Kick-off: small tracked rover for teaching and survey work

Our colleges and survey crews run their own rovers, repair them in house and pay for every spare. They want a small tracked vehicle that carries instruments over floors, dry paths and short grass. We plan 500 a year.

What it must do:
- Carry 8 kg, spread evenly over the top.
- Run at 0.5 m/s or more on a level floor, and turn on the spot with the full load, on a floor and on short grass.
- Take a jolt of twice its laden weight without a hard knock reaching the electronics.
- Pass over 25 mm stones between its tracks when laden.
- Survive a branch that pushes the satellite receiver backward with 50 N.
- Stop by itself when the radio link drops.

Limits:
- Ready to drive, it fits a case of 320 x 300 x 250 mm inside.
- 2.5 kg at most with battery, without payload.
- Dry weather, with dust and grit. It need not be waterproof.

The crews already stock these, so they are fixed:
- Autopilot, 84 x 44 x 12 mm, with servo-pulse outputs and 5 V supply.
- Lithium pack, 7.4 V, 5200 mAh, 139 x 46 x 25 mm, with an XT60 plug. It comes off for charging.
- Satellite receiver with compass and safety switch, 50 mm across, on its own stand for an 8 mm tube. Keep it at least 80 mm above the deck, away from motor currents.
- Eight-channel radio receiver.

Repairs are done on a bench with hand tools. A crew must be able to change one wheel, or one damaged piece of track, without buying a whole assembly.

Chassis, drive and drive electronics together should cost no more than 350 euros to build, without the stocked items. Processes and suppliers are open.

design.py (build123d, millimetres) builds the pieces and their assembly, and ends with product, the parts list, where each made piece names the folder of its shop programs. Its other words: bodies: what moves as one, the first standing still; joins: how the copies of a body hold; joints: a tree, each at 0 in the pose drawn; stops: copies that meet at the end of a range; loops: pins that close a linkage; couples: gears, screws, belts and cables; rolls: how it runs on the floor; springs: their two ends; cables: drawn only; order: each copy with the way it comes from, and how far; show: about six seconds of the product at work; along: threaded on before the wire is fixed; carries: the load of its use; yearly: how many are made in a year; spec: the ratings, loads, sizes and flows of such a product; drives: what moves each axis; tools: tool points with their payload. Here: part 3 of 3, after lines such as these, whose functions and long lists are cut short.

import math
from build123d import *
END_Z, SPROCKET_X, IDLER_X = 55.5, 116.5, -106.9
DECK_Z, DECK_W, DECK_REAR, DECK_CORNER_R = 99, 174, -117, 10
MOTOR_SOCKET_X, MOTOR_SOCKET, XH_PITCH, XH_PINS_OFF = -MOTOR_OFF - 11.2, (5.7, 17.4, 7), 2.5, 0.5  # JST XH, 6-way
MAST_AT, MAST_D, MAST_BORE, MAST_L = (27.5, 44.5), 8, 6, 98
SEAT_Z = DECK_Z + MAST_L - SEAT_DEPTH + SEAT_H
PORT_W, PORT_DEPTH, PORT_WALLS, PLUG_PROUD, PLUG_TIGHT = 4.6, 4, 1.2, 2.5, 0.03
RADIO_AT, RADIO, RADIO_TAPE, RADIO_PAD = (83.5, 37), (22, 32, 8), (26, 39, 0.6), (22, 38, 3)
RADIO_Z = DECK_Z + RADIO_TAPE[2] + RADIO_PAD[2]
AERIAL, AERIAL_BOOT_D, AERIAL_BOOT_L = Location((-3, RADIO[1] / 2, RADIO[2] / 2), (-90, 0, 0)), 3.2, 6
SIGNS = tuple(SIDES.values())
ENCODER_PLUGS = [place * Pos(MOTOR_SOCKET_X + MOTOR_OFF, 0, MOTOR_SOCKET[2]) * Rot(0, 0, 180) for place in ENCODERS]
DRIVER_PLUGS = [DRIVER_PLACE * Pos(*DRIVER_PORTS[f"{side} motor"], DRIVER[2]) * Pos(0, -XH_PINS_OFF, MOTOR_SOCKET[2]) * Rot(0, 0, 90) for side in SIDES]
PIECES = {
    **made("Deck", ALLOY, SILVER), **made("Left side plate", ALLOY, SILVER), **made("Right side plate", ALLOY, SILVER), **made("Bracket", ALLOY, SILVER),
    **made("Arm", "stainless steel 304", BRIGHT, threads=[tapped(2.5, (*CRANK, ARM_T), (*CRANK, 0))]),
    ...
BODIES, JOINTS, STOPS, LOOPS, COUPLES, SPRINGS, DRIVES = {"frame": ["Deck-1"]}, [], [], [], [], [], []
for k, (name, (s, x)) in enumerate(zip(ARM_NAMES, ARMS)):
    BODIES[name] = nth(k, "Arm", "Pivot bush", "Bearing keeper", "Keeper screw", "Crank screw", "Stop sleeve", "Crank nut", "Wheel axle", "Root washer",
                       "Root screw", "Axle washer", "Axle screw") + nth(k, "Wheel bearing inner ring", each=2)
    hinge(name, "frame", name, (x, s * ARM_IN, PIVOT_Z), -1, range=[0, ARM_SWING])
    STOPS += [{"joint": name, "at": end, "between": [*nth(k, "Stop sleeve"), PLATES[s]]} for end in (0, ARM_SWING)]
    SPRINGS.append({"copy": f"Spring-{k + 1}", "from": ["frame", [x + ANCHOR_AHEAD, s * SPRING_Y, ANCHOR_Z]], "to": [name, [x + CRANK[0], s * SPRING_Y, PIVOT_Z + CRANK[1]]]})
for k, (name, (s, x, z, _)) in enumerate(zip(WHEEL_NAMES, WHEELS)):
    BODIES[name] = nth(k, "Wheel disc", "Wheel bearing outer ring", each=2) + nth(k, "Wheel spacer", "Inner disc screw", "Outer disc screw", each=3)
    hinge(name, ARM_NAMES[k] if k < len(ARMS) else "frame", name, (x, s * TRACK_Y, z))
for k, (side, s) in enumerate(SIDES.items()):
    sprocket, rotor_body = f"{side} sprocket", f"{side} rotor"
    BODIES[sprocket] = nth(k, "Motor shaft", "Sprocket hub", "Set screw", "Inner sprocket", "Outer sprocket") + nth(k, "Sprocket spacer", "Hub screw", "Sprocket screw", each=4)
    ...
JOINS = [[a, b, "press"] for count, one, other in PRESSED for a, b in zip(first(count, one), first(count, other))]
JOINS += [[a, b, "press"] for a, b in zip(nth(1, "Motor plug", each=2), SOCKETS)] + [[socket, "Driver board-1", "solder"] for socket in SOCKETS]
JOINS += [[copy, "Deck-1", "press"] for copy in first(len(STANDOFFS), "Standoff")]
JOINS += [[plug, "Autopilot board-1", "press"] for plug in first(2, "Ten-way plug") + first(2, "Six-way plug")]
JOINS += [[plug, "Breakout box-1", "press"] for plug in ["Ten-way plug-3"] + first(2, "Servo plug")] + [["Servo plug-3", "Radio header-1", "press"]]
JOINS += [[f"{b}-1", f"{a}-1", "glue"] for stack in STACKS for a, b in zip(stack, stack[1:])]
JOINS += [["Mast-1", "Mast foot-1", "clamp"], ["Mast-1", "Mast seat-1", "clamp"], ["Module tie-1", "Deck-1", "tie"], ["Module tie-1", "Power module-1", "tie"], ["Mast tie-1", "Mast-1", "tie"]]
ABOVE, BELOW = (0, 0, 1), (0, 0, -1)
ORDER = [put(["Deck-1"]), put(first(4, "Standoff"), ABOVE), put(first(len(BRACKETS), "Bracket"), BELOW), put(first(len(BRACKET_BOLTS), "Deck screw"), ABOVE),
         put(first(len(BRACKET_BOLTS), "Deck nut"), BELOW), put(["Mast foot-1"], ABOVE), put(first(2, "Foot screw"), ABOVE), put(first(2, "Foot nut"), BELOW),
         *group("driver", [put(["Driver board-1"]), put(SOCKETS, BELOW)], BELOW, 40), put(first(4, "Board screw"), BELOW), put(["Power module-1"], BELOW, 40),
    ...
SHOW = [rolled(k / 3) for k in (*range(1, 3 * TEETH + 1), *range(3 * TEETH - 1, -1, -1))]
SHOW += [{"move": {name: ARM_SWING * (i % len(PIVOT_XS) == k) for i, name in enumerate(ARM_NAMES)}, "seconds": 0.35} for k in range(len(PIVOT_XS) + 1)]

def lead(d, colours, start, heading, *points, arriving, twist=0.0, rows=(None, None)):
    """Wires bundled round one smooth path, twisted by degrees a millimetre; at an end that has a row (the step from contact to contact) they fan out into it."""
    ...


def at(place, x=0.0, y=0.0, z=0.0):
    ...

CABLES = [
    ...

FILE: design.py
    *[wire for start, end, s in zip(DRIVER_PLUGS, ENCODER_PLUGS, SIGNS) for wire in lead(
        1.5, ["red", "black", "yellow", "green", "blue", "white"], at(start, z=PLUG_PROUD), BELOW, (54, s * 21, 63), (75, s * 13, 57), (92, s * 13, END_Z), at(end, z=PLUG_PROUD),
        arriving=(0, s, 0), rows=((XH_PITCH, 0, 0), (0, 0, s * XH_PITCH)))],
    *lead(2.5, ["black"], at(Pos(*RADIO_AT, RADIO_Z) * AERIAL, z=AERIAL_BOOT_L), (0, 1, 0), (79, 83, 105), (74, 91.5, 93), (66, 91, 77), (59, 91.5, 63), arriving=(-0.5, 0, -1)),
]

product = {
    "name": "Tracked rover", "yearly": 500, "pieces": PIECES, "bodies": BODIES, "joins": JOINS, "joints": JOINTS, "stops": STOPS, "loops": LOOPS, "couples": COUPLES, "springs": SPRINGS,
    "rolls": {"along": [1, 0, 0], "wheels": []},  # it runs on its tracks, and no wheel touches the floor
    "drives": DRIVES, "tools": [{"on": "Deck-1", "at": [0, 0, DECK_Z], "payload_kg": 8}], "carries": [{"on": ["Deck-1"], "newtons": 8 * 9.81}],
    # 7.4 V, 10 A with both motors at their limit, in 1.5 mm2 wire: battery, XT60, 15 A blade fuse, battery guard, power module, screw terminal of the driver board.
    #   Pulling the XT60 cuts everything; so does the guard at 7.0 V, the least that the power module works on. The pack is taken off to be charged.
    # 12 V, 2.8 A, twice, from the driver board's step-up stages: each motor hangs on its own MOSFET bridge, switched with dead time, by the red and white 0.35 mm2 wires of its six-way lead.
    #   The bridge holds the current under the 3 A of the plugs, and brakes by shorting the motor. The controller ends a stall after half a second; a 1.1 A resettable fuse ends a lasting overload.
    # 3.3 V, 0.05 A from the driver board's regulator: its controller and both encoders, by the other four wires of the motor leads.
    # 5.2 V, 3 A from the power module: the autopilot, by the six-way lead, which also carries the battery's volts and amperes.
    #   The autopilot feeds the satellite receiver (0.2 A, ten-way cable) and the radio receiver (0.05 A, twisted lead).
    #   Its outputs, 50 pulses a second, go by the ten-way lead to the breakout, and by two servo leads to the driver's inputs.
    #   The safety switch in the satellite receiver stops the autopilot's pulses. Only these pulses keep a bridge awake, so both motors are cut off whatever the controller does.
    #   On loss of the radio the autopilot sends neutral, and the driver brakes.
    "cables": CABLES,
    "order": ORDER, "show": SHOW,
    "spec": {"size": [275, 270, 217], "grams": 2200, "volts": 7.4,
             "loads": [{"on": "Mast seat-1", "newtons": 50, "way": [-1, 0, 0], "at": [*MAST_AT, SEAT_Z]}]},  # a branch at the mast; the drives push 42 N at most
}
